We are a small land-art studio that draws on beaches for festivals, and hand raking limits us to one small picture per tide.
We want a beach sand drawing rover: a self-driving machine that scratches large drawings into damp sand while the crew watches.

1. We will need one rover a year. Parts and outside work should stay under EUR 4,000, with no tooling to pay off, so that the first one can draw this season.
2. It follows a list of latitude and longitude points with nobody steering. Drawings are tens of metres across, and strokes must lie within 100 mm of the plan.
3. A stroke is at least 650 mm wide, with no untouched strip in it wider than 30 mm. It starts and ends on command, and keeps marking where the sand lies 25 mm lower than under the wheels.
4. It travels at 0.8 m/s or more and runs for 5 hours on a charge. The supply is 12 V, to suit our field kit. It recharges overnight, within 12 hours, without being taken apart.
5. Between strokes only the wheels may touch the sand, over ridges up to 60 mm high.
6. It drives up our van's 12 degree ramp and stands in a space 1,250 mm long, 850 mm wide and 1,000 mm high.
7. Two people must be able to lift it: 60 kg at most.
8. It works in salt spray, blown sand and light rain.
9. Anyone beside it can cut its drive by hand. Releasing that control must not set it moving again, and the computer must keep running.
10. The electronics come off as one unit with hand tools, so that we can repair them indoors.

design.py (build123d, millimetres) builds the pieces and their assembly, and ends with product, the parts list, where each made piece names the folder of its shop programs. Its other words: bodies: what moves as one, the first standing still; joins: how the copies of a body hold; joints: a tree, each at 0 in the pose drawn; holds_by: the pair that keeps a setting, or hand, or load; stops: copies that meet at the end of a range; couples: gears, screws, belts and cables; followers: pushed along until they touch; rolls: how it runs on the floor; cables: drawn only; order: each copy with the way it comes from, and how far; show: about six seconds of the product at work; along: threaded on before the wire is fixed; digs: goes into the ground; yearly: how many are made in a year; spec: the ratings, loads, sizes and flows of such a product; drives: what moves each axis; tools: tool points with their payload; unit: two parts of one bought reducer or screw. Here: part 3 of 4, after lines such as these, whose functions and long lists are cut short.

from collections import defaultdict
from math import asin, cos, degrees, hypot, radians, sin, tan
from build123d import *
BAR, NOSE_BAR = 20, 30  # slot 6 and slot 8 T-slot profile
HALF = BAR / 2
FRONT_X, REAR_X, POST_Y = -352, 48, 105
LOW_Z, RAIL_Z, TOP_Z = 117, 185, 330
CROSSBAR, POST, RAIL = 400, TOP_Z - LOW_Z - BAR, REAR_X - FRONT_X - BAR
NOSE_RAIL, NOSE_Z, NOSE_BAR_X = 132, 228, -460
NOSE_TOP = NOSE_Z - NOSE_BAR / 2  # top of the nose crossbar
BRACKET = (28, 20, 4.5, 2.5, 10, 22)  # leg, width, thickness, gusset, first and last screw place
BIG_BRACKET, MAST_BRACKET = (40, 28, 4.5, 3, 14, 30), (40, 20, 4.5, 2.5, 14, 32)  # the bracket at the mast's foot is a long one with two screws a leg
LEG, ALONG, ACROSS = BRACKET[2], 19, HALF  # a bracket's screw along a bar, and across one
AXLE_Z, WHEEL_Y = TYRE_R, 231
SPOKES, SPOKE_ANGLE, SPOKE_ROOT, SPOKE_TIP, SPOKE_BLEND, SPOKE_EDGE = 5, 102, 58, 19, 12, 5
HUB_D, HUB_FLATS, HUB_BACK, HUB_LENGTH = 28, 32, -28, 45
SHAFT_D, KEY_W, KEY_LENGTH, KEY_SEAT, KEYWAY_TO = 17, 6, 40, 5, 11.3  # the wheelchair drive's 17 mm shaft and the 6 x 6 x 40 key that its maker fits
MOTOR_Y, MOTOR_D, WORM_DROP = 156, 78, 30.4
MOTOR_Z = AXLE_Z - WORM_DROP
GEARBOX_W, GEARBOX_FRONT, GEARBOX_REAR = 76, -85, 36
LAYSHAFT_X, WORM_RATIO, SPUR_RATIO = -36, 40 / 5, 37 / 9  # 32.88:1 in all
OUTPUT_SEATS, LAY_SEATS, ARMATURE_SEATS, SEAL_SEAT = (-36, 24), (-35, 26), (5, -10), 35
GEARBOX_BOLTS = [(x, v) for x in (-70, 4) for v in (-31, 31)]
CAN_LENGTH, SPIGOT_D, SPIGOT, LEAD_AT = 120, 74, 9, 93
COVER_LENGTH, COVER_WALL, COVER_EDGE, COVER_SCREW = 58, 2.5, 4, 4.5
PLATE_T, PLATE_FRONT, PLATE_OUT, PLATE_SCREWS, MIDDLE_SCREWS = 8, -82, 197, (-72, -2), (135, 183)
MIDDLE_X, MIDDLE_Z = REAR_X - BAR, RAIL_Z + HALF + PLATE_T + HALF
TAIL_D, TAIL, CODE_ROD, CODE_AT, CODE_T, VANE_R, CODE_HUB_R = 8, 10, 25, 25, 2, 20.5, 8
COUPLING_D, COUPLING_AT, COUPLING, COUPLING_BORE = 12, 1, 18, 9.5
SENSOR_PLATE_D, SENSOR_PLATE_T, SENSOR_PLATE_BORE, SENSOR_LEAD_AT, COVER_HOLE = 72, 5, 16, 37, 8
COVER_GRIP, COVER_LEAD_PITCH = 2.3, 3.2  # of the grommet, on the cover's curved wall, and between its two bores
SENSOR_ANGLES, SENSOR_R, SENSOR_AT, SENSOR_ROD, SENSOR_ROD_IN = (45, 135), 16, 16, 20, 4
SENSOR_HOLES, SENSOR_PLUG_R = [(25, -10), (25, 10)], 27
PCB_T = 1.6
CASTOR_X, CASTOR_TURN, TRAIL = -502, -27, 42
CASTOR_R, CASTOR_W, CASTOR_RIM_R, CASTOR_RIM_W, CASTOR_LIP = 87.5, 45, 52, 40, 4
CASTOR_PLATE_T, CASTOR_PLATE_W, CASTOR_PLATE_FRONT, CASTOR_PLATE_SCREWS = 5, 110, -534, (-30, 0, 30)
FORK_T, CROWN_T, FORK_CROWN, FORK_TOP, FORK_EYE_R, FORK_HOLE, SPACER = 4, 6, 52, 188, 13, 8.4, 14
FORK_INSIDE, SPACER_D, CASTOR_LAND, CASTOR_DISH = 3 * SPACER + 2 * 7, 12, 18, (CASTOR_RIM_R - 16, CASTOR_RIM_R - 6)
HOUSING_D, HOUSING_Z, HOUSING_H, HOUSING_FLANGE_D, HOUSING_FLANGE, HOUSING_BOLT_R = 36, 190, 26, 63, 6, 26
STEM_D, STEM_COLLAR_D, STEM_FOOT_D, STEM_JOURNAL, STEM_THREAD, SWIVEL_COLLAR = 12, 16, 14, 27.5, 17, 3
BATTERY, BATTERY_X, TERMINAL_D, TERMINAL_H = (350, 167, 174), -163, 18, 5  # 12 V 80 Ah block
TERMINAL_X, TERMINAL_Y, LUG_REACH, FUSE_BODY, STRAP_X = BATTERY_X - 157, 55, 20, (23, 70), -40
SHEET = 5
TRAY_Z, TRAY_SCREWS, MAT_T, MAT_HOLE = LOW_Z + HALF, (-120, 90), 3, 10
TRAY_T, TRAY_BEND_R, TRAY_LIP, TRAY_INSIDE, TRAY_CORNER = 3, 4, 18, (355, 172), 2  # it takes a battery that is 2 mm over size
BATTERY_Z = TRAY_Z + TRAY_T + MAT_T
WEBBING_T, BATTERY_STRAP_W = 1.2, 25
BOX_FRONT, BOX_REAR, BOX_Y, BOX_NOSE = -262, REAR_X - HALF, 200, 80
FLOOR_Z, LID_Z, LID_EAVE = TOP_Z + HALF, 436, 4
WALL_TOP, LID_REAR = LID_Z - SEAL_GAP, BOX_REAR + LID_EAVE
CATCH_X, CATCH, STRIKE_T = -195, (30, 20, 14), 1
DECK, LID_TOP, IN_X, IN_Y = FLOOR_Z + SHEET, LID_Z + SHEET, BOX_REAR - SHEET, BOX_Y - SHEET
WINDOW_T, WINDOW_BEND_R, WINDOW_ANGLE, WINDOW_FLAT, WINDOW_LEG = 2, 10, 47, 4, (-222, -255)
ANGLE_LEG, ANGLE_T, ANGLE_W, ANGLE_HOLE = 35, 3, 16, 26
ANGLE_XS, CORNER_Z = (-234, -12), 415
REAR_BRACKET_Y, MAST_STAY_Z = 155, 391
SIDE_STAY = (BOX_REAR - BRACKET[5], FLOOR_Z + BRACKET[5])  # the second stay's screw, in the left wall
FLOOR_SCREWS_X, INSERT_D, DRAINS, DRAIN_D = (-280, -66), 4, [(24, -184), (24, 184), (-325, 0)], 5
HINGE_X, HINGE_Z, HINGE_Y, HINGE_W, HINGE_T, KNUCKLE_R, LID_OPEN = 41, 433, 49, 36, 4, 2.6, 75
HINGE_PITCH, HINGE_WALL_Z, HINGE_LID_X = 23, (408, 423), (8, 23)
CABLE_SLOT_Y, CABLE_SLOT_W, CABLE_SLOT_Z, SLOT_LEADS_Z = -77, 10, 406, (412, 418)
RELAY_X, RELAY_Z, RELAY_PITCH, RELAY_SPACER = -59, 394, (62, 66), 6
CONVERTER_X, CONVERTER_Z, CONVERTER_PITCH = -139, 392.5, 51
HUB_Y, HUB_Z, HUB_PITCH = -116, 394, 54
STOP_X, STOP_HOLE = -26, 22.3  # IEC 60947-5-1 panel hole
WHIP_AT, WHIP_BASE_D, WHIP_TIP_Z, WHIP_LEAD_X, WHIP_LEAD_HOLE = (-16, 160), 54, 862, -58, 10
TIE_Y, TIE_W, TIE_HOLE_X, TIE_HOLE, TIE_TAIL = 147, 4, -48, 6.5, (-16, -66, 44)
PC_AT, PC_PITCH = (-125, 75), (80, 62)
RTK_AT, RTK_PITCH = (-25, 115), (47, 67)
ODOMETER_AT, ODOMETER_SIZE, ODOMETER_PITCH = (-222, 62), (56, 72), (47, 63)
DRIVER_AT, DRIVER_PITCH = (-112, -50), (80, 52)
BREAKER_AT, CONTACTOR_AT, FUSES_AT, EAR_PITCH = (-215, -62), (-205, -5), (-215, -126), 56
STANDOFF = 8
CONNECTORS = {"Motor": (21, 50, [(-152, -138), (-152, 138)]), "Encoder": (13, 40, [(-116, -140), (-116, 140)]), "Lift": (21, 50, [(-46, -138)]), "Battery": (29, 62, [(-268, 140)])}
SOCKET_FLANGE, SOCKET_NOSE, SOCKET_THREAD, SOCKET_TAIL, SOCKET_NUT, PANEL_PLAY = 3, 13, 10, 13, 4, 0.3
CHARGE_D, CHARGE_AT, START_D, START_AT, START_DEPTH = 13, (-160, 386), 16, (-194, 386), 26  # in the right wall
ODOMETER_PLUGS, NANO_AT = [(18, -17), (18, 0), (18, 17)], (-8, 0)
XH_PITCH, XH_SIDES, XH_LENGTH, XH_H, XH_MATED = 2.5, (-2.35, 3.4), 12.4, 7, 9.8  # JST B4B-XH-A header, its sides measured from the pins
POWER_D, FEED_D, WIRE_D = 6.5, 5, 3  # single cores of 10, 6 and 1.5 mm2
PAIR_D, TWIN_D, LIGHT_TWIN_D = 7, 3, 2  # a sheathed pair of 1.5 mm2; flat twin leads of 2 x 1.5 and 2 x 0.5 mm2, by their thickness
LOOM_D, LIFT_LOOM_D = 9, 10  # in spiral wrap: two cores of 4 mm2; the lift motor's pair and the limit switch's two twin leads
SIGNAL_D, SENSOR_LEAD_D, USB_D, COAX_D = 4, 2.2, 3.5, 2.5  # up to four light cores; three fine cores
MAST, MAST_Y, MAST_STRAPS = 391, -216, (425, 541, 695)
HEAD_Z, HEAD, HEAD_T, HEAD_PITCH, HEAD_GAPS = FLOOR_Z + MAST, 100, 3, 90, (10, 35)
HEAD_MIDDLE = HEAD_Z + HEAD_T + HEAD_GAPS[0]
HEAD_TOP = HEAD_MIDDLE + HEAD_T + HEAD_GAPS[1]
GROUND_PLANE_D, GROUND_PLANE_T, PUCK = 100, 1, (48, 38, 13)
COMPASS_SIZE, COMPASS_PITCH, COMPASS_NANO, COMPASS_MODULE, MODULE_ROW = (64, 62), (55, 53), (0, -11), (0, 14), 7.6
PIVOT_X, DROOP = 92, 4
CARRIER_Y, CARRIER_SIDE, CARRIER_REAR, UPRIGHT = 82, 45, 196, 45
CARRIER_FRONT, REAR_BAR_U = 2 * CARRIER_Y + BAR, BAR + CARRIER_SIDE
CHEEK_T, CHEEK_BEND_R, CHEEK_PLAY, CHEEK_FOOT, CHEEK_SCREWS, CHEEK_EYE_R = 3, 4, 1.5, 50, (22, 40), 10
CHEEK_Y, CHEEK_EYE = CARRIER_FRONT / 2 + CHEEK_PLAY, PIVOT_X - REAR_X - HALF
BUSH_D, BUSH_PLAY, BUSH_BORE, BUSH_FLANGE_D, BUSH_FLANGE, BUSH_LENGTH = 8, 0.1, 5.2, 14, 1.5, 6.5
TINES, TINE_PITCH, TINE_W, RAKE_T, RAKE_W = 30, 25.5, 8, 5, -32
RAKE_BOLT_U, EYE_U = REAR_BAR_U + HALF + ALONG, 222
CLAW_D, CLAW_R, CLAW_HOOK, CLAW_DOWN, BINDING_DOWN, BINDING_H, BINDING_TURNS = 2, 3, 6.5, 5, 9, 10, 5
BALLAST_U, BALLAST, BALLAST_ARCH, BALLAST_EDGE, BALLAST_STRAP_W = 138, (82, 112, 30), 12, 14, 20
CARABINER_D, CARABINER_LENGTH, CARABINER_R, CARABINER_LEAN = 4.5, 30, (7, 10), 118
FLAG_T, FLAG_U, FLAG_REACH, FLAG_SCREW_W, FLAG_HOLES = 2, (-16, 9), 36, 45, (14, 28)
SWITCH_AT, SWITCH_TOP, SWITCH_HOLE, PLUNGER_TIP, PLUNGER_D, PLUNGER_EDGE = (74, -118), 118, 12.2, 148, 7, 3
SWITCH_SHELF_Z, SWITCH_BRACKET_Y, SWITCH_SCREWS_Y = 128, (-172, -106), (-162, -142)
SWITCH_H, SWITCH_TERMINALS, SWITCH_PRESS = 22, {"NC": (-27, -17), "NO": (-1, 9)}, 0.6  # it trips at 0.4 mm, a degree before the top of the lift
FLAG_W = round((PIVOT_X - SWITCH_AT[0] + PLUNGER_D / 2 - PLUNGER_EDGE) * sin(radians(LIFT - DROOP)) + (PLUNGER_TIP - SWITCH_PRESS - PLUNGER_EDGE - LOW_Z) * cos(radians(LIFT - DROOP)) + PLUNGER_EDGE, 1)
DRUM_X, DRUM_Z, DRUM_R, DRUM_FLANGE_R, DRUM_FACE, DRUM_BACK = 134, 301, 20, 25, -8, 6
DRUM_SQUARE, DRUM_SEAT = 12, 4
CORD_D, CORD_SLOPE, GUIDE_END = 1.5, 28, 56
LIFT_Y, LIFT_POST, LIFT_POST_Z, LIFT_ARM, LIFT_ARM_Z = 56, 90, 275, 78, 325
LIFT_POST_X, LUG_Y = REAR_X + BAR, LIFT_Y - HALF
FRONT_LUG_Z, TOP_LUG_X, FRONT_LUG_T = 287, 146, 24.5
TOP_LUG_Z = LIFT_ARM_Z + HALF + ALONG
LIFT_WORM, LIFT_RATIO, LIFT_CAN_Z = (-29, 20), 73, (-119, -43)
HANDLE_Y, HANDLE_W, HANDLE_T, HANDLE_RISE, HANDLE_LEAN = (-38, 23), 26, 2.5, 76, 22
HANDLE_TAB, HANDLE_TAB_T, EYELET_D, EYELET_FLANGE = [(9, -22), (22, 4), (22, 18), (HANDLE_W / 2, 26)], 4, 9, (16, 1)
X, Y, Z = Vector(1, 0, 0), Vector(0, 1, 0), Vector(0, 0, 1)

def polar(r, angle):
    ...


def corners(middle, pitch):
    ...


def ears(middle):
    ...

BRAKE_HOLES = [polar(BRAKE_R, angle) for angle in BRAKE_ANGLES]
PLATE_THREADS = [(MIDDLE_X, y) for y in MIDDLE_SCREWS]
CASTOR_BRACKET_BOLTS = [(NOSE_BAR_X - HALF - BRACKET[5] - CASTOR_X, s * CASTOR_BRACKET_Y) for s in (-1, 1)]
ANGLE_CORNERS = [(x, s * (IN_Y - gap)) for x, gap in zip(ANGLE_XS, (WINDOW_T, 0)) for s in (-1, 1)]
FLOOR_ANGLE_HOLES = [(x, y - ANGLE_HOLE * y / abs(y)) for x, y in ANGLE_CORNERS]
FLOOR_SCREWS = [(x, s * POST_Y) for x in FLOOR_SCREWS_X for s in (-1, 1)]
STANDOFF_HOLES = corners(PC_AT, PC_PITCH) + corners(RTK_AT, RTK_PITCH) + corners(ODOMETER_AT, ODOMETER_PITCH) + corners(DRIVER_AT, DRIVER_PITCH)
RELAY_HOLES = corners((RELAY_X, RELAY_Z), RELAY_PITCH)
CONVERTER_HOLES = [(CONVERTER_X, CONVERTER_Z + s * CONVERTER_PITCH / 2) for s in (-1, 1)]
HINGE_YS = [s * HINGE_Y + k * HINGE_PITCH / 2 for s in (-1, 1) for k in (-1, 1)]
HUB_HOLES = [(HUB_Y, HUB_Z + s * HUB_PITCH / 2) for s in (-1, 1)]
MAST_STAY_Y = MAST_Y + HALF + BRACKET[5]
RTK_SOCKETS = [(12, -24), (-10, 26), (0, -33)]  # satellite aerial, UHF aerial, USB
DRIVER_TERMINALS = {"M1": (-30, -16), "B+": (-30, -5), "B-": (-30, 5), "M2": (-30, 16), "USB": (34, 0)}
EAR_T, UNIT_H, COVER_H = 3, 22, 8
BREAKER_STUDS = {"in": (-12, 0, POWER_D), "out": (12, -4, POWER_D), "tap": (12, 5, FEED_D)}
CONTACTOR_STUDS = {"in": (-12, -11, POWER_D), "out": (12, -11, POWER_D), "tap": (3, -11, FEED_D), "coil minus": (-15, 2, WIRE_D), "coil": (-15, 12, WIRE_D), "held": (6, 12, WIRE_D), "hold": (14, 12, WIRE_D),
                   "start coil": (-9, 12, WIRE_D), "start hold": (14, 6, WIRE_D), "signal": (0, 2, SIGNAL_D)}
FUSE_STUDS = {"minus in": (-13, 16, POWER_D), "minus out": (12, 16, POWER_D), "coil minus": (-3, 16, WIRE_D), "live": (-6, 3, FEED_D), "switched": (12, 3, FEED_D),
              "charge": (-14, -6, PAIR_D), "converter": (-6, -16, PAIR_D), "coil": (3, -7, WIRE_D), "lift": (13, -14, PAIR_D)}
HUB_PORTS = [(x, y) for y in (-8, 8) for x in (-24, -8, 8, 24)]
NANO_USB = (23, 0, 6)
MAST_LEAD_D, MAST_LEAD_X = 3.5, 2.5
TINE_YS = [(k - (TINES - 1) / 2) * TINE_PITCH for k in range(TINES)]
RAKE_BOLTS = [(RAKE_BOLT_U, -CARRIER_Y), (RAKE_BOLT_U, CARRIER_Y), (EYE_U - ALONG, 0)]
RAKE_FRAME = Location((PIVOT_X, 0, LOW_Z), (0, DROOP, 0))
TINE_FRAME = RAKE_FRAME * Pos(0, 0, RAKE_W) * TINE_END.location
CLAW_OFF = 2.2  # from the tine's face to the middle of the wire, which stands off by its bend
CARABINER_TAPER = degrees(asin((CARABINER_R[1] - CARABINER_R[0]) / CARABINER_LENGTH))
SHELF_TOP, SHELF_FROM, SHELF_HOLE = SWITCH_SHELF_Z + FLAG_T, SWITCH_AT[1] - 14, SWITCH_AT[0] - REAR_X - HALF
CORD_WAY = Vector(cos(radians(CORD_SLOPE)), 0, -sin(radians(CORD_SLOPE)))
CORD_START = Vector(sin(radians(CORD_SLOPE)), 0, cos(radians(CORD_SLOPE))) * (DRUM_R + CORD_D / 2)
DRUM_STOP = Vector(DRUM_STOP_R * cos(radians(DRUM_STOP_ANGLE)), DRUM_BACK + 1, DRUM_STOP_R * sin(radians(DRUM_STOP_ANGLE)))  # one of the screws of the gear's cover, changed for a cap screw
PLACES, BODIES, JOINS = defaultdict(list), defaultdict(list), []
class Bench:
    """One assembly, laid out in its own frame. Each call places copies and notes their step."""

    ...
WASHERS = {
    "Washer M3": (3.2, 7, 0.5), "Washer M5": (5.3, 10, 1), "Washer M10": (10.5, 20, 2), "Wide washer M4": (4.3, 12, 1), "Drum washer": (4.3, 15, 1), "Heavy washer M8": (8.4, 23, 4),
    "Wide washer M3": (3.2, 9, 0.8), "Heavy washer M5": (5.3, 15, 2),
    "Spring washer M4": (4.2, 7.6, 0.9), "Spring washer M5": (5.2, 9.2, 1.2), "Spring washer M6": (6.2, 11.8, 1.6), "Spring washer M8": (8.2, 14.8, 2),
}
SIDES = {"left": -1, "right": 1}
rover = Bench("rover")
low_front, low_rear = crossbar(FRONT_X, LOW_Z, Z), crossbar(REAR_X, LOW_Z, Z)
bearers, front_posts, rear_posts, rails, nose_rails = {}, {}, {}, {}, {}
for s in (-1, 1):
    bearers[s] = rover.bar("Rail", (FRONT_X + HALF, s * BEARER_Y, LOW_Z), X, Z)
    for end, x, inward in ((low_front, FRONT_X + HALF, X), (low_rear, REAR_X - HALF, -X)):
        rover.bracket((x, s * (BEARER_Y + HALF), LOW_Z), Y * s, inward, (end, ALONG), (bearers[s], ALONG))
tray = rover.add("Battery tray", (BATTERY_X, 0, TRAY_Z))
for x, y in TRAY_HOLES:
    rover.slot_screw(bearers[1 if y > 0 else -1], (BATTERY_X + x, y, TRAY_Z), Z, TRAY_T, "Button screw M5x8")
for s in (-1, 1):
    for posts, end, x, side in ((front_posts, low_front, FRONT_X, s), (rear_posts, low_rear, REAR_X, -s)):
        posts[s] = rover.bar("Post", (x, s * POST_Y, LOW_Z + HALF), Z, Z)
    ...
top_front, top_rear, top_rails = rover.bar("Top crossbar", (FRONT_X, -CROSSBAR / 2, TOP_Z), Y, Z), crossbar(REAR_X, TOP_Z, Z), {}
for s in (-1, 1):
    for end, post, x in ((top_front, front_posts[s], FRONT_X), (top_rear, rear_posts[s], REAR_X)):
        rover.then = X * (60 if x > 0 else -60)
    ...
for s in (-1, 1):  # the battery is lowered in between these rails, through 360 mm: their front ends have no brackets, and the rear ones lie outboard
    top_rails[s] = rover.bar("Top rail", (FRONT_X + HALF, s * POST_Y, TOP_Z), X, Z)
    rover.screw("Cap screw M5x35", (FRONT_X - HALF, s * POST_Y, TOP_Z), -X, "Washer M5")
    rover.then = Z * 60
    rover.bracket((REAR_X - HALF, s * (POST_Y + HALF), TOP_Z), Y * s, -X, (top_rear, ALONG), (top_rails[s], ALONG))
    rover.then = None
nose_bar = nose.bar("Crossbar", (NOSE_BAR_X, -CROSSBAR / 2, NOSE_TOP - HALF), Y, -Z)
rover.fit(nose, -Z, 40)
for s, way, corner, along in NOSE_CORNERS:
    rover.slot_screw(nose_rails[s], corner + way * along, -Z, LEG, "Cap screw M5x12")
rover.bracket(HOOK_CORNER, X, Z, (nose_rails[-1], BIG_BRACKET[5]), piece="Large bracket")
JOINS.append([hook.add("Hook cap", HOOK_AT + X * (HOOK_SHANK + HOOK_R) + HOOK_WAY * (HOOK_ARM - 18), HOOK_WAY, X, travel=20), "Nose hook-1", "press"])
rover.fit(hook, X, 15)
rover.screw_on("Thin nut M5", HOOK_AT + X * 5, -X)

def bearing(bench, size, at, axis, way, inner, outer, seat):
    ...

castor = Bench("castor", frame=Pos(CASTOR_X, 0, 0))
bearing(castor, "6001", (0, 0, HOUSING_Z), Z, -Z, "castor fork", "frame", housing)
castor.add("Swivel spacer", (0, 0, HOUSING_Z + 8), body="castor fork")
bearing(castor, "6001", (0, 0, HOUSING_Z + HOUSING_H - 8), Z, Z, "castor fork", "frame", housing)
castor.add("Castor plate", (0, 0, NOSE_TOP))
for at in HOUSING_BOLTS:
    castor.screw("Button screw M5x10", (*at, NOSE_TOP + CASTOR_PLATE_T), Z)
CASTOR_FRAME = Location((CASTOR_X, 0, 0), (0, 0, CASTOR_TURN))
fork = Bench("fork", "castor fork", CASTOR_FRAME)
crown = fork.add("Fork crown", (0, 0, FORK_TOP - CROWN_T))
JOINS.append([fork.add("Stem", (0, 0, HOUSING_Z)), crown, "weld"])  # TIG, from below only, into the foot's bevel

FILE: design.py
JOINS += [[fork.add("Fork leg", (0, s * (FORK_INSIDE + FORK_T) / 2 + FORK_T / 2, 0), -Y, way=Y * s), crown, "weld"] for s in (-1, 1)]  # TIG corner seams
small_wheel = Bench("castor wheel", "castor wheel", CASTOR_FRAME * Plane((TRAIL, 0, CASTOR_R), x_dir=X, z_dir=-Y).location)
small_wheel.put([castor_rim := small_wheel.place("Castor rim"), small_wheel.place("Castor tyre")])
bearing(small_wheel, "608", (0, 0, -SPACER / 2), -Z, -Z, "castor fork", "castor wheel", castor_rim)
small_wheel.add("Axle spacer", (0, 0, -SPACER / 2), body="castor fork")
bearing(small_wheel, "608", (0, 0, SPACER / 2), Z, Z, "castor fork", "castor wheel", castor_rim)
for s in (-1, 1):
    small_wheel.add("Shield spacer", (0, 0, s * (FORK_INSIDE / 2 - SPACER)), Z * s, body="castor fork")
fork.fit(small_wheel, -Z, 200)
fork.bolt("Axle bolt M8x75", (TRAIL, -FORK_INSIDE / 2 - FORK_T, CASTOR_R), -Y, FORK_INSIDE + 2 * FORK_T, "Lock nut M8")
castor.fit(fork, -Z, 50)
castor.body = "castor fork"
castor.add("Swivel collar", (0, 0, HOUSING_Z + HOUSING_H + SWIVEL_COLLAR), -Z, way=Z)
castor.screw_on("Lock nut M10", (0, 0, HOUSING_Z + HOUSING_H + SWIVEL_COLLAR), Z, "Washer M10", 18)
rover.fit(castor, -X, 150)
for y in CASTOR_PLATE_SCREWS:
    rover.slot_screw(nose_bar, (NOSE_BAR_X, y, NOSE_TOP), Z, CASTOR_PLATE_T)
for x, y in CASTOR_BRACKET_BOLTS:
    rover.bolt("Button screw M5x20", (CASTOR_X + x, y, NOSE_TOP + CASTOR_PLATE_T), Z, CASTOR_PLATE_T + LEG, "Lock nut M5")

# ---------------------------------------------------------------- gearmotors and encoders
ENCODERS = {}
for side, s in SIDES.items():
    drive, out, axle = Bench(f"{side} drive"), Y * s, Vector(0, s * MOTOR_Y, AXLE_Z)
    face, lay = Vector(GEARBOX_FRONT, s * MOTOR_Y, MOTOR_Z), axle + X * LAYSHAFT_X
    spoke = Vector(cos(radians(SPOKE_ANGLE)), 0, sin(radians(SPOKE_ANGLE)))
    drive.put([
        drive.place(f"{side.capitalize()} gearbox", axle),
        drive.place("Motor can", face, -X, -Y),
        drive.place("Armature", face, -X, body=f"{side} armature"),
        drive.place("Layshaft", lay, out, body=f"{side} layshaft"),
        drive.place("Output shaft", axle, out, spoke, body=f"{side} wheel"),
        *[drive.place("Output bearing", axle + out * v, out) for v in OUTPUT_SEATS],
        *[drive.place("Small motor bearing", lay + out * v, out) for v in LAY_SEATS],
        drive.place("Small motor bearing", face - X * (CAN_LENGTH + ARMATURE_SEATS[1]), -X),
        drive.place("Worm bearing", face + X * ARMATURE_SEATS[0], X),
        drive.place("Shaft seal", axle + out * SEAL_SEAT, out),
    ])
    encoder = ENCODERS[side] = Bench("", frame=Plane(face - X * CAN_LENGTH, x_dir=-Y, z_dir=-X).location)
    encoder.steps = drive.steps
    encoder.add("Sensor plate")
    for at in BRAKE_HOLES:
        encoder.screw("Cap screw M4x10", (*at, SENSOR_PLATE_T), Z)
    for angle in SENSOR_ANGLES:
        radial = X.rotate(Axis.Z, angle)
        rods = [Vector(*p).rotate(Axis.Z, angle) for p in SENSOR_HOLES]
        for at in rods:
            encoder.add("Sensor rod", at + Z * (SENSOR_PLATE_T + SENSOR_ROD - SENSOR_ROD_IN), travel=10)
            encoder.add("Nut M3", at + Z * SENSOR_AT, -Z, radial, way=Z)
        sensor = Bench(f"{side} sensor at {angle}", frame=encoder.frame)
        card = sensor.add("Sensor board", Z * SENSOR_AT, x=radial)
        for piece, r in (("Reflex sensor", SENSOR_R), ("Three-way plug", SENSOR_PLUG_R)):
            JOINS.append([sensor.add(piece, radial * r + Z * (SENSOR_AT + PCB_T), x=radial), card, "solder"])
        encoder.fit(sensor, Z, 20)
        for at in rods:
            encoder.add("Nut M3", at + Z * (SENSOR_AT + PCB_T), x=radial)
    vane = Bench(f"{side} code wheel", f"{side} armature", encoder.frame)
    vane.add("Code rod", Z * (COUPLING_AT + COUPLING_BORE + CODE_ROD))
    vane.screw_on("Lock nut M4", Z * CODE_AT, -Z, travel=CODE_AT + 1)
    JOINS.append([vane.add("Shaft coupling", Z * (COUPLING_AT + COUPLING), -Z), f"Armature-{len(ENCODERS)}", "glue"])  # metal adhesive, which also locks the rod's thread
    vane.add("Code wheel", Z * CODE_AT)
    vane.screw_on("Lock nut M4", Z * (CODE_AT + CODE_T), Z)
    encoder.fit(vane, Z, 40)
    cover = Bench(f"{side} cover", frame=encoder.frame)  # its grommet faces inboard
    cover.add("Encoder cover", -Z * SPIGOT, x=X * s)
    cover.add("Cover grommet", (s * (MOTOR_D / 2 - COVER_GRIP), 0, SENSOR_LEAD_AT), X * s, travel=8)
    encoder.fit(cover, Z, 60)
    for up in (Y, -Y):
        encoder.screw("Button screw M3x8", up * MOTOR_D / 2 - Z * COVER_SCREW, up)
    plate_top = RAIL_Z + HALF + PLATE_T
    drive.add("Motor plate", (0, 0, plate_top if s < 0 else RAIL_Z + HALF), Z * s, way=Z)
    for x, v in GEARBOX_BOLTS:
        drive.screw("Cap screw M6x20", (x, s * MOTOR_Y + v, plate_top), Z, "Spring washer M6")
    rover.fit(drive, out, 120)
    rover.then = out * 130
    for x in PLATE_SCREWS:
        rover.slot_screw(rails[s], (x, s * POST_Y, RAIL_Z + HALF), Z, PLATE_T, "Cap screw M5x14", "Washer M5")
    rover.then = None
middle = Bench("middle crossbar")
middle_bar = middle.bar("Middle crossbar", (MIDDLE_X, -CROSSBAR / 2, MIDDLE_Z), Y, Z, x=Z)
for s in (-1, 1):
    middle.bracket((REAR_X - HALF, s * POST_Y, MIDDLE_Z + HALF), -X, Z, (middle_bar, ACROSS))
rover.fit(middle, Y, CROSSBAR + BAR)
for s in (-1, 1):
    rover.then = Y * s * 130
    rover.slot_screw(rear_posts[s], (REAR_X - HALF, s * POST_Y, MIDDLE_Z + HALF + ALONG), -X, LEG)
rover.then = None
for at in [Vector(x, s * y, MIDDLE_Z + HALF) for x, y in PLATE_THREADS for s in (-1, 1)]:  # screwed to both plates, the crossbar is the axle beam: it takes the wheels' roll and yaw
    rover.add("Heavy washer M5", at, travel=8)
    rover.screw("Cap screw M5x30", at + Z * WASHERS["Heavy washer M5"][2], Z, "Spring washer M5")

# ---------------------------------------------------------------- rake and its carrier
rake = Bench("rake", "rake", RAKE_FRAME)
pivot_bar = rake.bar("Pivot bar", (0, -CARRIER_FRONT / 2, 0), Y, Z)
carrier_sides = {}
for s in (-1, 1):
    carrier_sides[s] = rake.bar("Carrier side", (HALF, s * CARRIER_Y, 0), X, Z)
    rake.bracket((HALF, s * (CARRIER_Y - HALF), 0), Y * -s, X, (pivot_bar, ALONG), (carrier_sides[s], ALONG))
upright = rake.bar("Upright", (0, -CARRIER_Y, HALF), Z, Z)
rake.bracket((HALF, -CARRIER_Y, HALF), X, Z, (carrier_sides[-1], ALONG), (upright, ALONG))
fan_top, rib_top = RAKE_W + RAKE_T, RAKE_W + 2 * RAKE_T
head = Bench("rake head", "rake", RAKE_FRAME)
JOINS.append([head.add("Rake", (0, 0, RAKE_W)), head.add("Rake rib", (0, 0, fan_top)), "weld"])  # hot air and PP rod
tips = Bench("", "rake", TINE_FRAME)
tips.steps = head.steps
claws = [tips.place("Claw", (CLAW_OFF, y, -CLAW_DOWN)) for y in TINE_YS]
tips.put(claws, X, 10)
bindings = [tips.place("Binding", (0, y, -BINDING_DOWN)) for y in TINE_YS]
tips.put(bindings, in_place="wound")
JOINS += [[binding, held, "tie"] for binding, claw in zip(bindings, claws) for held in ("Rake-1", claw)]
CARABINER_WAY = Vector(cos(radians(CARABINER_LEAN)), 0, sin(radians(CARABINER_LEAN)))

CARABINER_AT = Vector(EYE_U - LEG / 2, 0, rib_top + BRACKET[0] - 1.6) + CARABINER_WAY * 1.5
eye = Bench("lifting eye", "rake", RAKE_FRAME)
eye_bracket = eye.bracket((EYE_U, 0, rib_top), -X, Z)
eye.screw("Cap screw M5x25", (*RAKE_BOLTS[2], rib_top + LEG), Z)
carabiner = eye.add("Carabiner", CARABINER_AT, -Y, CARABINER_WAY, turn={"at": list(eye.point(CARABINER_AT)), "axis": [0, 1, 0], "angle": CARABINER_LEAN - CARABINER_TAPER}, path=[list(Vector(eye.way(X)) * -6), list(Vector(eye.way(Z)) * 40)])
JOINS.append([carabiner, eye_bracket, "linked"])
eye.add("Gate", CARABINER_AT, -Y, CARABINER_WAY)  # it is hinged and sprung in the bought carabiner, and swings aside as that is hooked on
head.fit(eye, Z, 30)
head.screw_on("Lock nut M5", (*RAKE_BOLTS[2], RAKE_W), -Z, "Washer M5")
for at in RAKE_BOLTS[:2]:
    head.bracket((REAR_BAR_U + HALF, at[1], rib_top), X, Z)
    head.bolt("Cap screw M5x25", (*at, rib_top + LEG), Z, LEG + 2 * RAKE_T, "Lock nut M5", under="Washer M5")
rake.add("Rake bar", (REAR_BAR_U, -CARRIER_REAR / 2, 0), Y, way=X)
rake.fit(head, -Z, 80)
for s in (-1, 1):
    rake.screw("Cap screw M5x35", (REAR_BAR_U + HALF + LEG, s * CARRIER_Y, 0), X)
ballast = rake.add("Ballast", (BALLAST_U, 0, fan_top))
ballast_strap = rake.add("Ballast strap", (BALLAST_U, 0, fan_top), in_place="threaded")
rake.add("Buckle", (BALLAST_U, 0, fan_top + BALLAST[2] + WEBBING_T))
JOINS += [[ballast_strap, ballast, "tie"], [ballast_strap, "Rake-1", "tie"]]  # drawn tight by its cam buckle, not knotted
rake.add("Flag", (0, -CARRIER_FRONT / 2, FLAG_W), -X, -Y, way=-Y)
rake.slot_screw(upright, (0, -CARRIER_FRONT / 2, FLAG_SCREW_W), -Y, FLAG_T, "Button screw M5x8", "Washer M5")
REAR_FACE = REAR_X + HALF
for s in (-1, 1):
    rover.add("Cheek", (REAR_FACE, s * (CHEEK_Y + CHEEK_T), LOW_Z), Z * s, Y * -s, way=X)
    for y in CHEEK_SCREWS:
        rover.slot_screw(low_rear, (REAR_FACE, s * (CHEEK_Y + CHEEK_T - y), LOW_Z), X, CHEEK_T, "Button screw M5x8")
rover.fit(rake, X, 60)
for s in (-1, 1):
    bush_at = (PIVOT_X, s * (CARRIER_FRONT / 2 + BUSH_LENGTH), LOW_Z)
    rover.add("Pivot bush", bush_at, Y * -s, way=Y * s, body="rake")
    rover.screw("Cap screw M5x16", bush_at, Y * s, "Spring washer M5", "rake")

rover.add("Switch bracket", (REAR_FACE, 0, SHELF_TOP), Y, X, way=X)
for y in SWITCH_SCREWS_Y:
    rover.slot_screw(low_rear, (REAR_FACE, y, LOW_Z), X, FLAG_T, "Button screw M5x8", "Washer M5")
switch = Bench("limit switch")
switch.put([switch.place("Limit switch", (*SWITCH_AT, SWITCH_TOP)), switch.place("Plunger", (*SWITCH_AT, PLUNGER_TIP), body="plunger")])
switch.add("Switch nut", (*SWITCH_AT, SWITCH_SHELF_Z), -Z, Y, way=Z)
rover.fit(switch, -Z, 40)
rover.add("Switch nut", (*SWITCH_AT, SHELF_TOP), x=Y, travel=18)

# ---------------------------------------------------------------- rake lift
rover.put([rover.place("Handle", (REAR_FACE, 0, TOP_Z)), *[rover.place("Handle eyelet", (REAR_FACE, y, TOP_Z), X) for y in HANDLE_Y]], X)
for y in HANDLE_Y:
    rover.slot_screw(top_rear, (REAR_FACE, y, TOP_Z), X, HANDLE_TAB_T + EYELET_FLANGE[1], "Button screw M5x10")
lift_post = rover.bar("Lift post", (LIFT_POST_X, LIFT_Y, LIFT_POST_Z), Z, X)
rover.bracket((REAR_FACE, LIFT_Y + HALF, TOP_Z), Y, X, (top_rear, ALONG), (lift_post, ACROSS))
rover.bracket((REAR_FACE, LIFT_Y, TOP_Z - HALF), -X, -Z, (top_rear, ACROSS), (lift_post, ALONG))
lift_arm = rover.bar("Lift arm", (LIFT_POST_X + HALF, LIFT_Y, LIFT_ARM_Z), X, X)
rover.bracket((LIFT_POST_X + HALF, LIFT_Y, LIFT_ARM_Z - HALF), X, -Z, (lift_arm, ALONG), (lift_post, ALONG))
rover.bracket((TOP_LUG_X, LUG_Y, LIFT_ARM_Z + HALF), Y, Z, (lift_arm, ACROSS))
winch = Bench("lift motor", frame=Pos(DRUM_X, 0, DRUM_Z))
winch.put([winch.place("Lift case"), winch.place("Lift can", (*LIFT_WORM, LIFT_CAN_Z[1])), winch.place("Lift armature", (*LIFT_WORM, LIFT_CAN_Z[1]), body="lift armature"), winch.place("Lift output", z=-Y, body="drum")])
drum_stop = winch.screw("Cap screw M5x6", DRUM_STOP, -Y)
winch.add("Drum", z=-Y, body="drum")
winch.add("Drum washer", -Y * DRUM_SEAT, -Y, body="drum")
winch.screw("Button screw M4x10", -Y * (DRUM_SEAT + WASHERS["Drum washer"][2]), -Y, "Spring washer M4", "drum")
rover.fit(winch, -Y, 30)
rover.slot_screw(lift_post, (LIFT_POST_X, LUG_Y, FRONT_LUG_Z), -Y, FRONT_LUG_T, "Cap screw M5x30")
rover.screw("Cap screw M5x12", (TOP_LUG_X, LUG_Y + LEG, TOP_LUG_Z), Y)

# ---------------------------------------------------------------- battery
rover.add("Battery mat", (BATTERY_X, 0, TRAY_Z + TRAY_T), travel=220)
battery = rover.add("Battery", (BATTERY_X, 0, BATTERY_Z), travel=220)
battery_strap = rover.add("Battery strap", (STRAP_X, 0, 0), in_place="threaded")
JOINS += [[battery_strap, battery, "tie"], [battery_strap, tray, "tie"]]  # drawn tight by its cam buckle, not knotted
rover.add("Buckle", (STRAP_X, 0, BATTERY_Z + BATTERY[2] + WEBBING_T))
TERMINAL_Z = BATTERY_Z + BATTERY[2] + TERMINAL_H
for s in (-1, 1):
    rover.add("Terminal fuse" if s < 0 else "Cable lug", (TERMINAL_X, s * TERMINAL_Y, TERMINAL_Z))
    rover.screw("Hexagon bolt M6x12", (TERMINAL_X, s * TERMINAL_Y, TERMINAL_Z + 2), Z, "Spring washer M6")
    JOINS.append([rover.add("Terminal boot", (TERMINAL_X, s * TERMINAL_Y, TERMINAL_Z - TERMINAL_H), travel=40), battery, "press"])

# ---------------------------------------------------------------- electronics box
box = Bench("box")
box.add("Floor", (0, 0, FLOOR_Z))
box.put(inserts := [box.place("Insert M3x5", (*at, DECK)) for at in STANDOFF_HOLES], Z, 8)
JOINS += [[insert, "Floor-1", "press"] for insert in inserts]  # knurled, and melted in with a hot tip
JOINS += [[box.add("Drain plug", (*at, FLOOR_Z), way=-Z, travel=8), "Floor-1", "press"] for at in DRAINS]
for name, (d, _, places) in CONNECTORS.items():
    for at in places:
        box.add(f"{name} socket", (*at, FLOOR_Z), -Z, travel=SOCKET_TAIL + 1)
        box.add(f"Socket nut M{d}", (*at, DECK), travel=SOCKET_TAIL)
for (x, y), at in zip(ANGLE_CORNERS, FLOOR_ANGLE_HOLES):
    inward = Y * (-y / abs(y))
    box.add("Box angle", (x, y, DECK), inward.cross(Z), inward, way=Z)
    box.bolt("Button screw M4x16", (*at, FLOOR_Z), -Z, SHEET + ANGLE_T, "Lock nut M4")
box.put([box.place("Standoff", (*at, DECK)) for at in STANDOFF_HOLES], Z, 8)
BOARD_Z = DECK + STANDOFF


def screw_down(bench, at, pitch, z, screw="Button screw M3x6"):
    bench.put([bench.place(screw, (*p, z)) for p in corners(at, pitch)], Z, 12)


def solder(bench, card, parts, z):
    JOINS.extend([bench.add(piece, (*at, z + PCB_T), x=x), card, "solder"] for piece, at, x in parts)


box.add("Computer", (*PC_AT, BOARD_Z))
screw_down(box, PC_AT, PC_PITCH, BOARD_Z + PCB_T)
JOINS.append([box.add("Wi-Fi adapter", (PC_AT[0] + 45, PC_AT[1] + 17, BOARD_Z + 5.5), way=X, travel=14), "Computer-1", "press"])  # plugged in and held by the socket's springs
box.add("RTK receiver", (*RTK_AT, BOARD_Z))
screw_down(box, RTK_AT, RTK_PITCH, BOARD_Z + PCB_T)
box.add("Motor driver", (*DRIVER_AT, BOARD_Z))
screw_down(box, DRIVER_AT, DRIVER_PITCH, BOARD_Z + 4, "Button screw M3x8")
odometer = Bench("odometer", frame=Pos(*ODOMETER_AT, 0))
solder(odometer, odometer.add("Odometer board", Z * BOARD_Z), [("Nano", NANO_AT, Y), *[(piece, at, X) for piece, at in zip(("Four-way plug", "Contact plug", "Four-way plug"), ODOMETER_PLUGS)]], BOARD_Z)
box.fit(odometer, Z, 30)
screw_down(box, ODOMETER_AT, ODOMETER_PITCH, BOARD_Z + PCB_T)
for piece, at in (("Breaker", BREAKER_AT), ("Contactor", CONTACTOR_AT), ("Fuse box", FUSES_AT)):
    box.add(piece, (*at, DECK))
    for p in ears(at):
        box.bolt("Button screw M4x16", (*p, DECK + EAR_T), Z, SHEET + EAR_T, "Lock nut M4")
box.add("Window", (0, 0, DECK), travel=100)
for side, s in SIDES.items():
    wall = Bench(f"{side} wall")
    wall.add(f"{side.capitalize()} wall", (0, -IN_Y if s < 0 else BOX_Y, 0), -Y)
    if s < 0:
        for x, z in RELAY_HOLES:
            wall.screw("Button screw M4x20", (x, -BOX_Y, z), -Y)
            wall.add("Relay spacer", (x, -IN_Y, z), Y, travel=16)
        wall.add("Relay board", (RELAY_X, RELAY_SPACER - IN_Y, RELAY_Z), Y, -X)
        for x, z in RELAY_HOLES:
            wall.screw_on("Lock nut M4", (x, RELAY_SPACER + PCB_T - IN_Y, z), Y)
        wall.add("Converter", (CONVERTER_X, -IN_Y, CONVERTER_Z), Y, -X)
        for x, z in CONVERTER_HOLES:
            wall.bolt("Button screw M4x16", (x, -BOX_Y, z), -Y, SHEET + EAR_T, "Lock nut M4")
    else:
        for piece, (x, z), d in (("Charge socket", CHARGE_AT, CHARGE_D), ("Start button", START_AT, START_D)):
            wall.add(piece, (x, BOX_Y, z), Y)
            wall.add(f"Socket nut M{d}", (x, IN_Y, z), -Y)
        wall.add("Charge cap", (CHARGE_AT[0], BOX_Y, CHARGE_AT[1]), Y, travel=12)
    JOINS.append([wall.add("Catch", (CATCH_X, s * IN_Y, LID_Z - STRIKE_T), x=X * -s, way=Y * -s), f"{side.capitalize()} wall-1", "glue"])  # by its adhesive back
    JOINS += [[f"{side.capitalize()} wall-1", other, "glue"] for other in ("Floor-1", "Rear wall-1", "Window-1")]  # each seam of the box is bedded in sealant
    wall.add("Box angle", (IN_X, s * IN_Y, CORNER_Z), Z * s, -X, way=Y * -s)
    wall.bolt("Button screw M4x16", (IN_X - ANGLE_HOLE, s * BOX_Y, CORNER_Z), Y * s, SHEET + ANGLE_T, "Lock nut M4")
    box.fit(wall, Y * s, 50)
    for x, gap in zip(ANGLE_XS, (WINDOW_T, 0)):
        box.bolt("Button screw M4x16", (x, s * BOX_Y, DECK + ANGLE_HOLE), Y * s, SHEET + gap + ANGLE_T, "Lock nut M4")
rear = Bench("rear wall")
rear.add("Rear wall", (IN_X, 0, 0), X)
rear.add("USB hub", (IN_X, HUB_Y, HUB_Z), -X, -Y)
for y, z in HUB_HOLES:
    rear.bolt("Button screw M4x16", (BOX_REAR, y, z), X, SHEET + EAR_T, "Lock nut M4", "Wide washer M4")
box.fit(rear, X, 40)
JOINS += [[panel, "Floor-1", "glue"] for panel in ("Rear wall-1", "Window-1")]
for s in (-1, 1):
    box.bolt("Button screw M4x16", (BOX_REAR, s * (IN_Y - ANGLE_HOLE), CORNER_Z), X, SHEET + ANGLE_T, "Lock nut M4")
for s in (-1, 1):
    rover.bracket((BOX_REAR, s * REAR_BRACKET_Y, FLOOR_Z), X, Z, (top_rear, ACROSS))
rover.fit(box, Z, 130)  # to change the battery it lifts off whole, with its mast: pull the six plugs under it, and undo eight screws, two of them at the mast's foot; the battery keeps its lead
for x, y in FLOOR_SCREWS:
    rover.slot_screw(top_rails[1 if y > 0 else -1], (x, y, FLOOR_Z), Z, SHEET, "Button screw M5x10")
for s in (-1, 1):
    rover.bolt("Cap screw M5x16", (BOX_REAR + LEG, s * REAR_BRACKET_Y, FLOOR_Z + BRACKET[5]), X, SHEET + LEG, "Lock nut M5")
for name, (_, _, places) in CONNECTORS.items():
    for at in places:
        rover.add(f"{name} plug", (*at, FLOOR_Z), -Z, travel=SOCKET_NOSE)

# ---------------------------------------------------------------- mast
mast = Bench("mast")
pole = mast.bar("Mast", (REAR_X, MAST_Y, FLOOR_Z), Z, Z)
mast.bracket((REAR_X + HALF, MAST_Y, HEAD_Z), X, -Z, on_b=(pole, ALONG))
MAST_FOOT = Vector(REAR_X, MAST_Y + HALF, FLOOR_Z)
mast.bracket(MAST_FOOT, Y, Z, piece="Mast bracket")
for place in MAST_BRACKET[4:]:
    mast.slot_screw(pole, MAST_FOOT + Z * place, Y, LEG)
top = Bench("", frame=Pos(REAR_X, MAST_Y, 0))
top.steps = mast.steps
top.add("Head base", Z * HEAD_Z)
top.screw("Cap screw M5x12", Z * (HEAD_Z + HEAD_T), Z)  # with the bracket's bolt it keeps the compass from turning
top.bolt("Cap screw M5x16", (HALF + ALONG, 0, HEAD_Z - LEG), -Z, LEG + HEAD_T, "Lock nut M5")
HEAD_POSTS = corners((0, 0), (HEAD_PITCH, HEAD_PITCH))
top.put([top.place("Short spacer", (*at, HEAD_Z + HEAD_T)) for at in HEAD_POSTS])
top.put([top.place("Nut M3", (*at, HEAD_Z), -Z) for at in HEAD_POSTS], -Z)
shelf = Bench("head shelf", frame=top.frame)
shelf.add("Head shelf", Z * HEAD_MIDDLE)
shelf.put([shelf.place("Compass standoff", (*at, HEAD_MIDDLE + HEAD_T)) for at in corners((0, 0), COMPASS_PITCH)])
shelf.put([shelf.place("Nut M3", (*at, HEAD_MIDDLE), -Z) for at in corners((0, 0), COMPASS_PITCH)], -Z)
top.fit(shelf, Z, 30)
top.put([top.place("Long spacer", (*at, HEAD_MIDDLE + HEAD_T)) for at in HEAD_POSTS])
COMPASS_Z = HEAD_MIDDLE + HEAD_T + STANDOFF
compass = Bench("compass", frame=top.frame)
solder(compass, compass.add("Compass board", Z * COMPASS_Z), [("Nano", COMPASS_NANO, X), ("Orientation module", COMPASS_MODULE, X)], COMPASS_Z)
top.fit(compass, Z, 40)
screw_down(top, (0, 0), COMPASS_PITCH, COMPASS_Z + PCB_T)
top.add("Head roof", Z * HEAD_TOP)
screw_down(top, (0, 0), (HEAD_PITCH, HEAD_PITCH), HEAD_TOP + HEAD_T, "Button screw M3x8")
PUCK_Z = HEAD_TOP + HEAD_T + GROUND_PLANE_T
JOINS += [[top.add("Ground plane", Z * (HEAD_TOP + HEAD_T)), "Head roof-1", "glue"], [top.add("Satellite antenna", Z * PUCK_Z), "Ground plane-1", "glue"]]  # adhesive tape
JOINS += [[top.add("Mast strap", Z * z, in_place="wound"), "Mast-1", "tie"] for z in MAST_STRAPS]  # the tape closes on itself by hook and loop
rover.fit(mast, -Y, 40)
rover.then = X * 80
for place in MAST_BRACKET[4:]:
    rover.slot_screw(top_rear, MAST_FOOT + Y * place, Z, LEG)
rover.then = None
rover.bracket((BOX_REAR, MAST_Y + HALF, MAST_STAY_Z), X, Y, (pole, ACROSS), piece="Mast stay", way=X)  # it holds the mast fore and aft, against the corner of the box
rover.screw("Cap screw M5x16", (BOX_REAR + LEG, MAST_STAY_Y, MAST_STAY_Z), X)
rover.then = Z * 70
rover.screw_on("Lock nut M5", (IN_X, MAST_STAY_Y, MAST_STAY_Z), -X)
rover.then = None
rover.bracket((BOX_REAR, -BOX_Y, SIDE_STAY[1]), -X, -Y, on_b=(pole, -BOX_Y - MAST_Y), piece="Mast stay")  # with the first stay it keeps the mast upright on the box when both are lifted off
rover.screw("Cap screw M5x16", (SIDE_STAY[0], -BOX_Y - LEG, SIDE_STAY[1]), -Y)
rover.then = Z * 100
rover.screw_on("Lock nut M5", (SIDE_STAY[0], -IN_Y, SIDE_STAY[1]), Y)
rover.then = None
JOINS.append([rover.add("Slot seal", (IN_X, 0, 0), X, way=Z), "Rear wall-1", "glue"])  # a smear of sealant

# ---------------------------------------------------------------- lid
lid = Bench("lid", "lid")
lid.add("Lid", (0, 0, LID_Z))
for s in (-1, 1):
    JOINS.append([lid.add("Strike", (CATCH_X, s * IN_Y, LID_Z - STRIKE_T), x=X * -s, way=-Z), "Lid-1", "glue"])  # by its adhesive back
    at = (HINGE_X, s * HINGE_Y, HINGE_Z)
    lid.put([lid.place("Lid leaf", at), lid.place("Wall leaf", at, body="frame")], -Z)
for x in HINGE_LID_X:
    for y in HINGE_YS:
        lid.screw("Button screw M3x10", (x, y, LID_TOP), Z, "Washer M3")
lid.put([lid.place("Stop collar", (STOP_X, 0, LID_TOP)), lid.place("Stop head", (STOP_X, 0, LID_TOP + 16))])
lid.add("Stop block", (STOP_X, 0, LID_Z), way=-Z)
lid.add("Aerial grommet", (WHIP_LEAD_X, WHIP_AT[1], LID_Z), travel=12)
JOINS.append([lid.add("Tie seal", (TIE_HOLE_X, TIE_Y, LID_Z), travel=8), "Lid-1", "press"])
whip = lid.add("Whip antenna", (*WHIP_AT, LID_TOP))
tie = lid.add("Antenna tie", (0, TIE_Y, LID_TOP), in_place="tied")
JOINS += [[tie, whip, "tie"], [tie, "Lid-1", "linked"], [whip, "Lid-1", "glue"]]  # an adhesive pad keeps the base from sliding under its tie
rover.fit(lid, Z, 60)
JOINS += [[f"Wall leaf-{k}", "Rear wall-1", "glue"] for k in (1, 2)]  # the leaves are bedded in sealant in their notches, and then screwed
for y in HINGE_YS:
    for z in HINGE_WALL_Z:
        rover.screw("Button screw M3x10", (BOX_REAR, y, z), X, "Wide washer M3")
JOINS.append([rover.add("Lid seal", Z * WALL_TOP, in_place="threaded"), "Rear wall-1", "glue"])  # self-adhesive; it is laid from the roll with the lid open, and threaded between the hinges' leaves

# ---------------------------------------------------------------- drive wheels
for side, s in SIDES.items():
    spoke = Vector(cos(radians(SPOKE_ANGLE)), 0, sin(radians(SPOKE_ANGLE)))
    wheel = Bench(f"{side} wheel", f"{side} wheel", Plane((0, s * WHEEL_Y, AXLE_Z), x_dir=spoke, z_dir=Y * s).location)
    wheel.put([wheel.place(piece) for piece in ("Rim", "Hub", "Tyre")])
    axle = Bench("", wheel.body, wheel.frame)
    axle.steps = rover.steps
    axle.add("Key", (KEY_SEAT, 0, HUB_BACK + (HUB_LENGTH - 1) / 2), way=X, travel=8)
    rover.fit(wheel, Y * s, 70)
    axle.add("Heavy washer M8", Z * (HUB_BACK + HUB_LENGTH))
    axle.screw("Hexagon bolt M8x25", Z * (HUB_BACK + HUB_LENGTH + WASHERS["Heavy washer M8"][2]), Z, "Spring washer M8")


# ================================================================ cables
def lead(d, finish, *points, bodies=(), bend=None):
    """A cable along a polyline with round corners; bodies: {index of a point: the body that carries it}."""
    points, through = [Vector(p) for p in points], []
    ways = [(b - a).normalized() for a, b in zip(points, points[1:])]
    for k, point in enumerate(points):
        before, after = ways[max(k - 1, 0)], ways[min(k, len(ways) - 1)]
        back = 3.1 * (bend or d) * tan(radians(before.get_angle(after)) / 2)
        for at, way in ((point - before * back, before), (point + after * back, after)):
            if not through or (at - Vector(through[-1][1])).length > 1:
                through.append([dict(bodies).get(k, "frame"), [round(v, 2) for v in at], [round(v, 4) for v in way]])
    return {"d": d, "finish": finish + " rubber", "through": through}


def over(a, b, z, *via):
    """Up from one terminal, across at height z, and down to the other."""
    return a, *[(*p[:2], z) for p in (a, *via, b)], b


def studs(at, terminals):
    return {name: (at[0] + x, at[1] + y, DECK + UNIT_H) for name, (x, y, _) in terminals.items()}


def socket_back(name, k=0, x=0, y=0):
    at = CONNECTORS[name][2][k]
    return at[0] + x, at[1] + y, FLOOR_Z + SOCKET_TAIL


def plug_end(name, k=0, x=0, y=0):
    _, length, places = CONNECTORS[name]
    return places[k][0] + x, places[k][1] + y, FLOOR_Z - length


breaker, contactor, fuses = studs(BREAKER_AT, BREAKER_STUDS), studs(CONTACTOR_AT, CONTACTOR_STUDS), studs(FUSES_AT, FUSE_STUDS)
driver = {name: (DRIVER_AT[0] + x, DRIVER_AT[1] + y, BOARD_Z + 22) for name, (x, y) in DRIVER_TERMINALS.items()}
rtk = [(RTK_AT[0] + x, RTK_AT[1] + y, BOARD_Z + PCB_T + 14) for x, y in RTK_SOCKETS]
odometer_plugs = [(ODOMETER_AT[0] + x, ODOMETER_AT[1] + y, BOARD_Z + PCB_T + 8) for x, y in ODOMETER_PLUGS]
limit_input, run_input = [(odometer_plugs[1][0], odometer_plugs[1][1] + y, BOARD_Z + PCB_T + XH_MATED) for y in (XH_PITCH, -XH_PITCH)]
ports = [(IN_X - 26, HUB_Y - x, HUB_Z + y) for x, y in HUB_PORTS]
RELAY_FACE, CONVERTER_FACE, STOP_FOOT = RELAY_SPACER + 12 - IN_Y, 20 - IN_Y, LID_Z - 44
RELAY_STRIP_Z = RELAY_Z - 19
LIFT_LOOM = [plug_end("Lift"), (*plug_end("Lift")[:2], 262), (16, -100, 252), (48, -62, 246), (70, -44, 178)]


def from_battery(s, reach, y, x):
    """From a terminal across the battery's top, down its right side, and up into the plug."""
    z, end = TERMINAL_Z + 4.2, plug_end("Battery", y=y)
    return (TERMINAL_X + reach, s * TERMINAL_Y, z), (x, s * TERMINAL_Y, z), (x, 60, z - 2), (x, end[1], z - 4), (x, end[1], 250), (*end[:2], 250), end


def from_port(k, x):
    return ports[k], (x, *ports[k][1:])


def to_relays(start):
    return start, (*start[:2], RELAY_STRIP_Z), (start[0], RELAY_FACE, RELAY_STRIP_Z)


def to_start_button(terminal, x, z):
    at = START_AT[0] + x
    return *over(terminal, (at, 128, START_AT[1]), z)[:-1], (at, 152, START_AT[1]), (at, BOX_Y - START_DEPTH, START_AT[1])


def down_the_mast(x, z):
    """From under the head down the mast's inner face, then along the rear wall to its slot."""
    y = MAST_Y + HALF + MAST_LEAD_D / 2 + 0.2
    return (x, y, HEAD_Z - 18), (x, y, z - 3), (x, CABLE_SLOT_Y, z)


def motor_leads(side, s):
    k, outlet, cover = int(s > 0), (GEARBOX_FRONT - LEAD_AT, s * MOTOR_Y), ENCODERS[side].point
    yield lead(LOOM_D, "grey", *over(driver[f"M{k + 1}"], socket_back("Motor", k), 410))
    yield lead(LOOM_D, "grey", plug_end("Motor", k), (*plug_end("Motor", k)[:2], 280), (*outlet, 190), (*outlet, MOTOR_Z + MOTOR_D / 2 + 6))
    yield lead(SIGNAL_D, "black", *over(odometer_plugs[1 + s], socket_back("Encoder", k), 386, *[(-160, 112)] if k else [(-168, 20), (-120, -10)]))
    for angle, up in zip(SENSOR_ANGLES, (s, -s)):  # the sensor nearer the grommet takes its upper bore
        plug_at, apart = polar(SENSOR_PLUG_R, angle), Vector(-1, s, 1) * 0.8 * up
        inside, out = [cover((s * r, up * COVER_LEAD_PITCH / 2, SENSOR_LEAD_AT)) for r in (18, 56)]
        way = [(-180, s * 124, 168), (-160, s * 126, 200), (*plug_end("Encoder", k)[:2], 284), plug_end("Encoder", k)]
        yield lead(SENSOR_LEAD_D, "black", cover((*plug_at, SENSOR_AT + PCB_T + 8)), cover((*plug_at, SENSOR_LEAD_AT)), inside, out, out + X * 26, *[Vector(p) + apart for p in way])


def limit_lead(contact, d, finish, x, z):
    """A flat twin lead, which leaves the lift's loom at its lowest point; each core ends on one terminal of its contact."""
    y, foot = SWITCH_AT[1] + SWITCH_TERMINALS[contact][1], SWITCH_TOP - SWITCH_H - 3
    wrapped = lead(d, finish, *LIFT_LOOM, bend=LIFT_LOOM_D)
    free = lead(d, finish, LIFT_LOOM[-2], LIFT_LOOM[-1], (x, -56, 150), (x, -56, z), (SWITCH_AT[0], y, z), (SWITCH_AT[0], y, foot))
    return {**wrapped, "through": wrapped["through"][:-1] + free["through"][1:]}


GUIDE_MOUTH, CORD_END = winch.point(CORD_START + CORD_WAY * (GUIDE_END + 3)), rake.point(CARABINER_AT + CARABINER_WAY * (CARABINER_LENGTH + CARABINER_R[1] + CARABINER_D / 2))
NANO_Z = PCB_T + NANO_USB[2]

# Rails but for the looms outside the box:
#   12 V battery, 80 Ah: an 80 A fuse on its plus terminal, two 10 mm2 leads and the battery plug under the box's right side, which is the isolator that a hand reaches from outside.
#     Plus goes on through the 70 A breaker to the contactor and the fuse box's live feed; minus goes to the fuse box's negative bus, where every return has a terminal of its own.
#   12 V switched, 64 A: contactor to the motor controller (32 A to each gearmotor, by the motor plugs and 4 mm2 looms) and, by the 15 A fuse, to the relay board, where two relays reverse the lift motor.
#   12 V coil, 2 A fuse on the live feed: through the stop button's NC contact, then through the start button or, beside it, the contactor's first auxiliary contact, to the coil and back to the bus.
#     The stop button cuts both drives and the lift. Releasing it starts nothing, since the contactor has dropped its own hold: only the start button closes it again.
#     The second auxiliary contact is the odometer board's RUN input (5 V); while that is open the computer drops its drive and lift commands.
#   12 V charge, 8 A: the charge socket in the right wall, by a 10 A fuse, to the live feed. The battery is charged in place with the lid shut and the drives off.
#   Lift, six cores through its plug: two to the motor; two to the limit switch's NC contact, which lies in the 12 V feed of the raising relay; two from its separate NO contact to the odometer board's LIMIT input (5 V).
#     The computer times the lowering. If it is late or hangs, the drum meets its stop screw and the motor stalls on its thermal cut-out, as it does in a car's door; no load reaches the rake.
#   5 V, 5 A: converter, on the live feed's 5 A fuse, to the computer and the hub. The hub's USB leads feed and read the motor controller, relay board, RTK receiver, odometer board and compass board.
#   The odometer board feeds and reads the four optical sensors: each has three cores to its six-pole encoder plug, and the two supplies are bridged on the socket's back.
#   The gearmotors' brakes are taken out to make room for the encoders, and there is no fan. The frame carries no current.
#   A lead of several cores is drawn to its first terminal: the black cores of the converter, the relay board and the charge socket end on the fuse box's negative bus
#   The steel lift cord has a nipple and two spare turns on the drum, and a swaged eye round the carabiner; it is drawn from where it leaves the drum
cables = [
    lead(CORD_D, "light grey", winch.point(CORD_START), GUIDE_MOUTH, CORD_END, bodies={0: "drum", 2: "rake"}),
    lead(POWER_D, "red", *from_battery(-1, FUSE_BODY[1], -4, -214)),
    lead(POWER_D, "black", *from_battery(1, LUG_REACH, 4, -224)[:2], *from_battery(1, LUG_REACH, 4, -224)[3:]),
    lead(POWER_D, "red", *over(socket_back("Battery", y=-4), breaker["in"], 398, (-272, -30))),
    lead(POWER_D, "black", *over(socket_back("Battery", y=4), fuses["minus in"], 407, (-290, -60))),
    lead(POWER_D, "red", *over(breaker["out"], contactor["in"], 398)),
    lead(POWER_D, "red", *over(contactor["out"], driver["B+"], 398)),
    lead(POWER_D, "black", *over(fuses["minus out"], driver["B-"], 420)),
    lead(FEED_D, "red", *over(breaker["tap"], fuses["live"], 405)),
    lead(FEED_D, "red", *over(contactor["tap"], fuses["switched"], 412)),
    lead(WIRE_D, "black", *over(contactor["coil minus"], fuses["coil minus"], 388, (-240, -60))),
    lead(WIRE_D, "red", *over(fuses["coil"], (-90, -8, 366), 427), (STOP_X, -8, 366), (STOP_X, -8, STOP_FOOT), bodies={4: "lid", 5: "lid"}),
    lead(WIRE_D, "red", *over(contactor["hold"], (-90, 8, 366), 417), (STOP_X, 8, 366), (STOP_X, 8, STOP_FOOT), bodies={4: "lid", 5: "lid"}),
    lead(WIRE_D, "red", *over(contactor["held"], contactor["coil"], 386)),
    lead(WIRE_D, "red", *to_start_button(contactor["start hold"], 3, 404)),
    lead(WIRE_D, "red", *to_start_button(contactor["start coil"], -3, 404)),
    lead(SIGNAL_D, "black", *over(contactor["signal"], run_input, 393)),
    lead(PAIR_D, "black", *over(fuses["charge"], (CHARGE_AT[0], 125, 0), 422, (-256, -60), (-240, 60))[:-1], (CHARGE_AT[0], 168, CHARGE_AT[1]), (CHARGE_AT[0], BOX_Y - SOCKET_TAIL, CHARGE_AT[1])),
    lead(PAIR_D, "black", fuses["converter"], (*fuses["converter"][:2], 398), (-196, 10 - IN_Y, 398), (CONVERTER_X - 23, 10 - IN_Y, 398)),
    lead(PAIR_D, "black", *over(fuses["lift"], (RELAY_X - 20, -152, RELAY_STRIP_Z), 421), (RELAY_X - 20, RELAY_FACE, RELAY_STRIP_Z)),
    lead(USB_D, "black", (CONVERTER_X + 3, CONVERTER_FACE, 400), (CONVERTER_X + 3, -155, 400), (CONVERTER_X + 3, -110, 428), (PC_AT[0] - 3, PC_AT[1] - 30, 428), (PC_AT[0] - 3, PC_AT[1] - 30, BOARD_Z + 8)),
    lead(USB_D, "black", *from_port(7, -12), (CONVERTER_X + 15, -140, 402), (CONVERTER_X + 15, CONVERTER_FACE, 402)),
    lead(USB_D, "grey", *from_port(4, -62), (-62, PC_AT[1], 402), (-62, PC_AT[1], BOARD_Z + 5.5), (PC_AT[0] + 45, PC_AT[1], BOARD_Z + 5.5)),
    lead(USB_D, "grey", *from_port(1, -20), (*driver["USB"][:2], 392), driver["USB"]),
    lead(USB_D, "grey", *from_port(6, -20), (RELAY_X, -150, RELAY_Z + 23), (RELAY_X, RELAY_FACE, RELAY_Z + 23)),
    lead(USB_D, "grey", *from_port(0, -6), (-2, 50, 386), (*rtk[2][:2], 386), rtk[2]),
    lead(USB_D, "grey", *from_port(5, -70), (-70, 22, 398), (-180, 22, 398), (-190, 112, 398), (ODOMETER_AT[0] + NANO_AT[0], 112, 398),
         (ODOMETER_AT[0] + NANO_AT[0], 112, BOARD_Z + NANO_Z), (ODOMETER_AT[0] + NANO_AT[0], ODOMETER_AT[1] + NANO_USB[0], BOARD_Z + NANO_Z)),
    lead(MAST_LEAD_D, "white", (REAR_X + NANO_USB[0], MAST_Y + COMPASS_NANO[1], COMPASS_Z + NANO_Z), (REAR_X + 44, MAST_Y, COMPASS_Z + NANO_Z + 3), (REAR_X + 62, MAST_Y + 26, HEAD_Z + 30), (REAR_X + 69, MAST_Y + 38, HEAD_Z + 12),
         (REAR_X + 60, MAST_Y + 32, HEAD_Z - 6), (REAR_X + 30, MAST_Y + 17, HEAD_Z - 8),
         *down_the_mast(REAR_X + MAST_LEAD_X, SLOT_LEADS_Z[0]), (-38, CABLE_SLOT_Y, SLOT_LEADS_Z[0]), (-38, -104, SLOT_LEADS_Z[0]), *from_port(3, -34)[::-1]),
    lead(COAX_D, "black", (REAR_X + PUCK[0] / 2 + 4, MAST_Y, PUCK_Z + 3.5), (REAR_X + 48, MAST_Y + 2, PUCK_Z + 3.5), (REAR_X + 64, MAST_Y + 20, PUCK_Z - 8), (REAR_X + 76, MAST_Y + 36, HEAD_Z + 28), (REAR_X + 80, MAST_Y + 41, HEAD_Z + 8),
         (REAR_X + 70, MAST_Y + 39, HEAD_Z - 5), (REAR_X + 46, MAST_Y + 34, HEAD_Z - 7), (REAR_X + 22, MAST_Y + 22, HEAD_Z - 10),
         *down_the_mast(REAR_X - MAST_LEAD_X, SLOT_LEADS_Z[1]), (8, CABLE_SLOT_Y, SLOT_LEADS_Z[1]), (8, 60, SLOT_LEADS_Z[1]), (*rtk[0][:2], SLOT_LEADS_Z[1]), rtk[0]),
    lead(COAX_D, "black", (WHIP_AT[0] - 14, WHIP_AT[1], LID_TOP + 19), (WHIP_LEAD_X, WHIP_AT[1], LID_TOP + 24), (WHIP_LEAD_X, WHIP_AT[1], 415), (-135, 160, 415), (-135, 160, 388), (*rtk[1][:2], 388), rtk[1], bodies={0: "lid", 1: "lid", 2: "lid"}),
    lead(PAIR_D, "black", *to_relays(socket_back("Lift", x=-4, y=-2))),
    lead(TWIN_D, "red", *to_relays(socket_back("Lift", x=4, y=-2))),
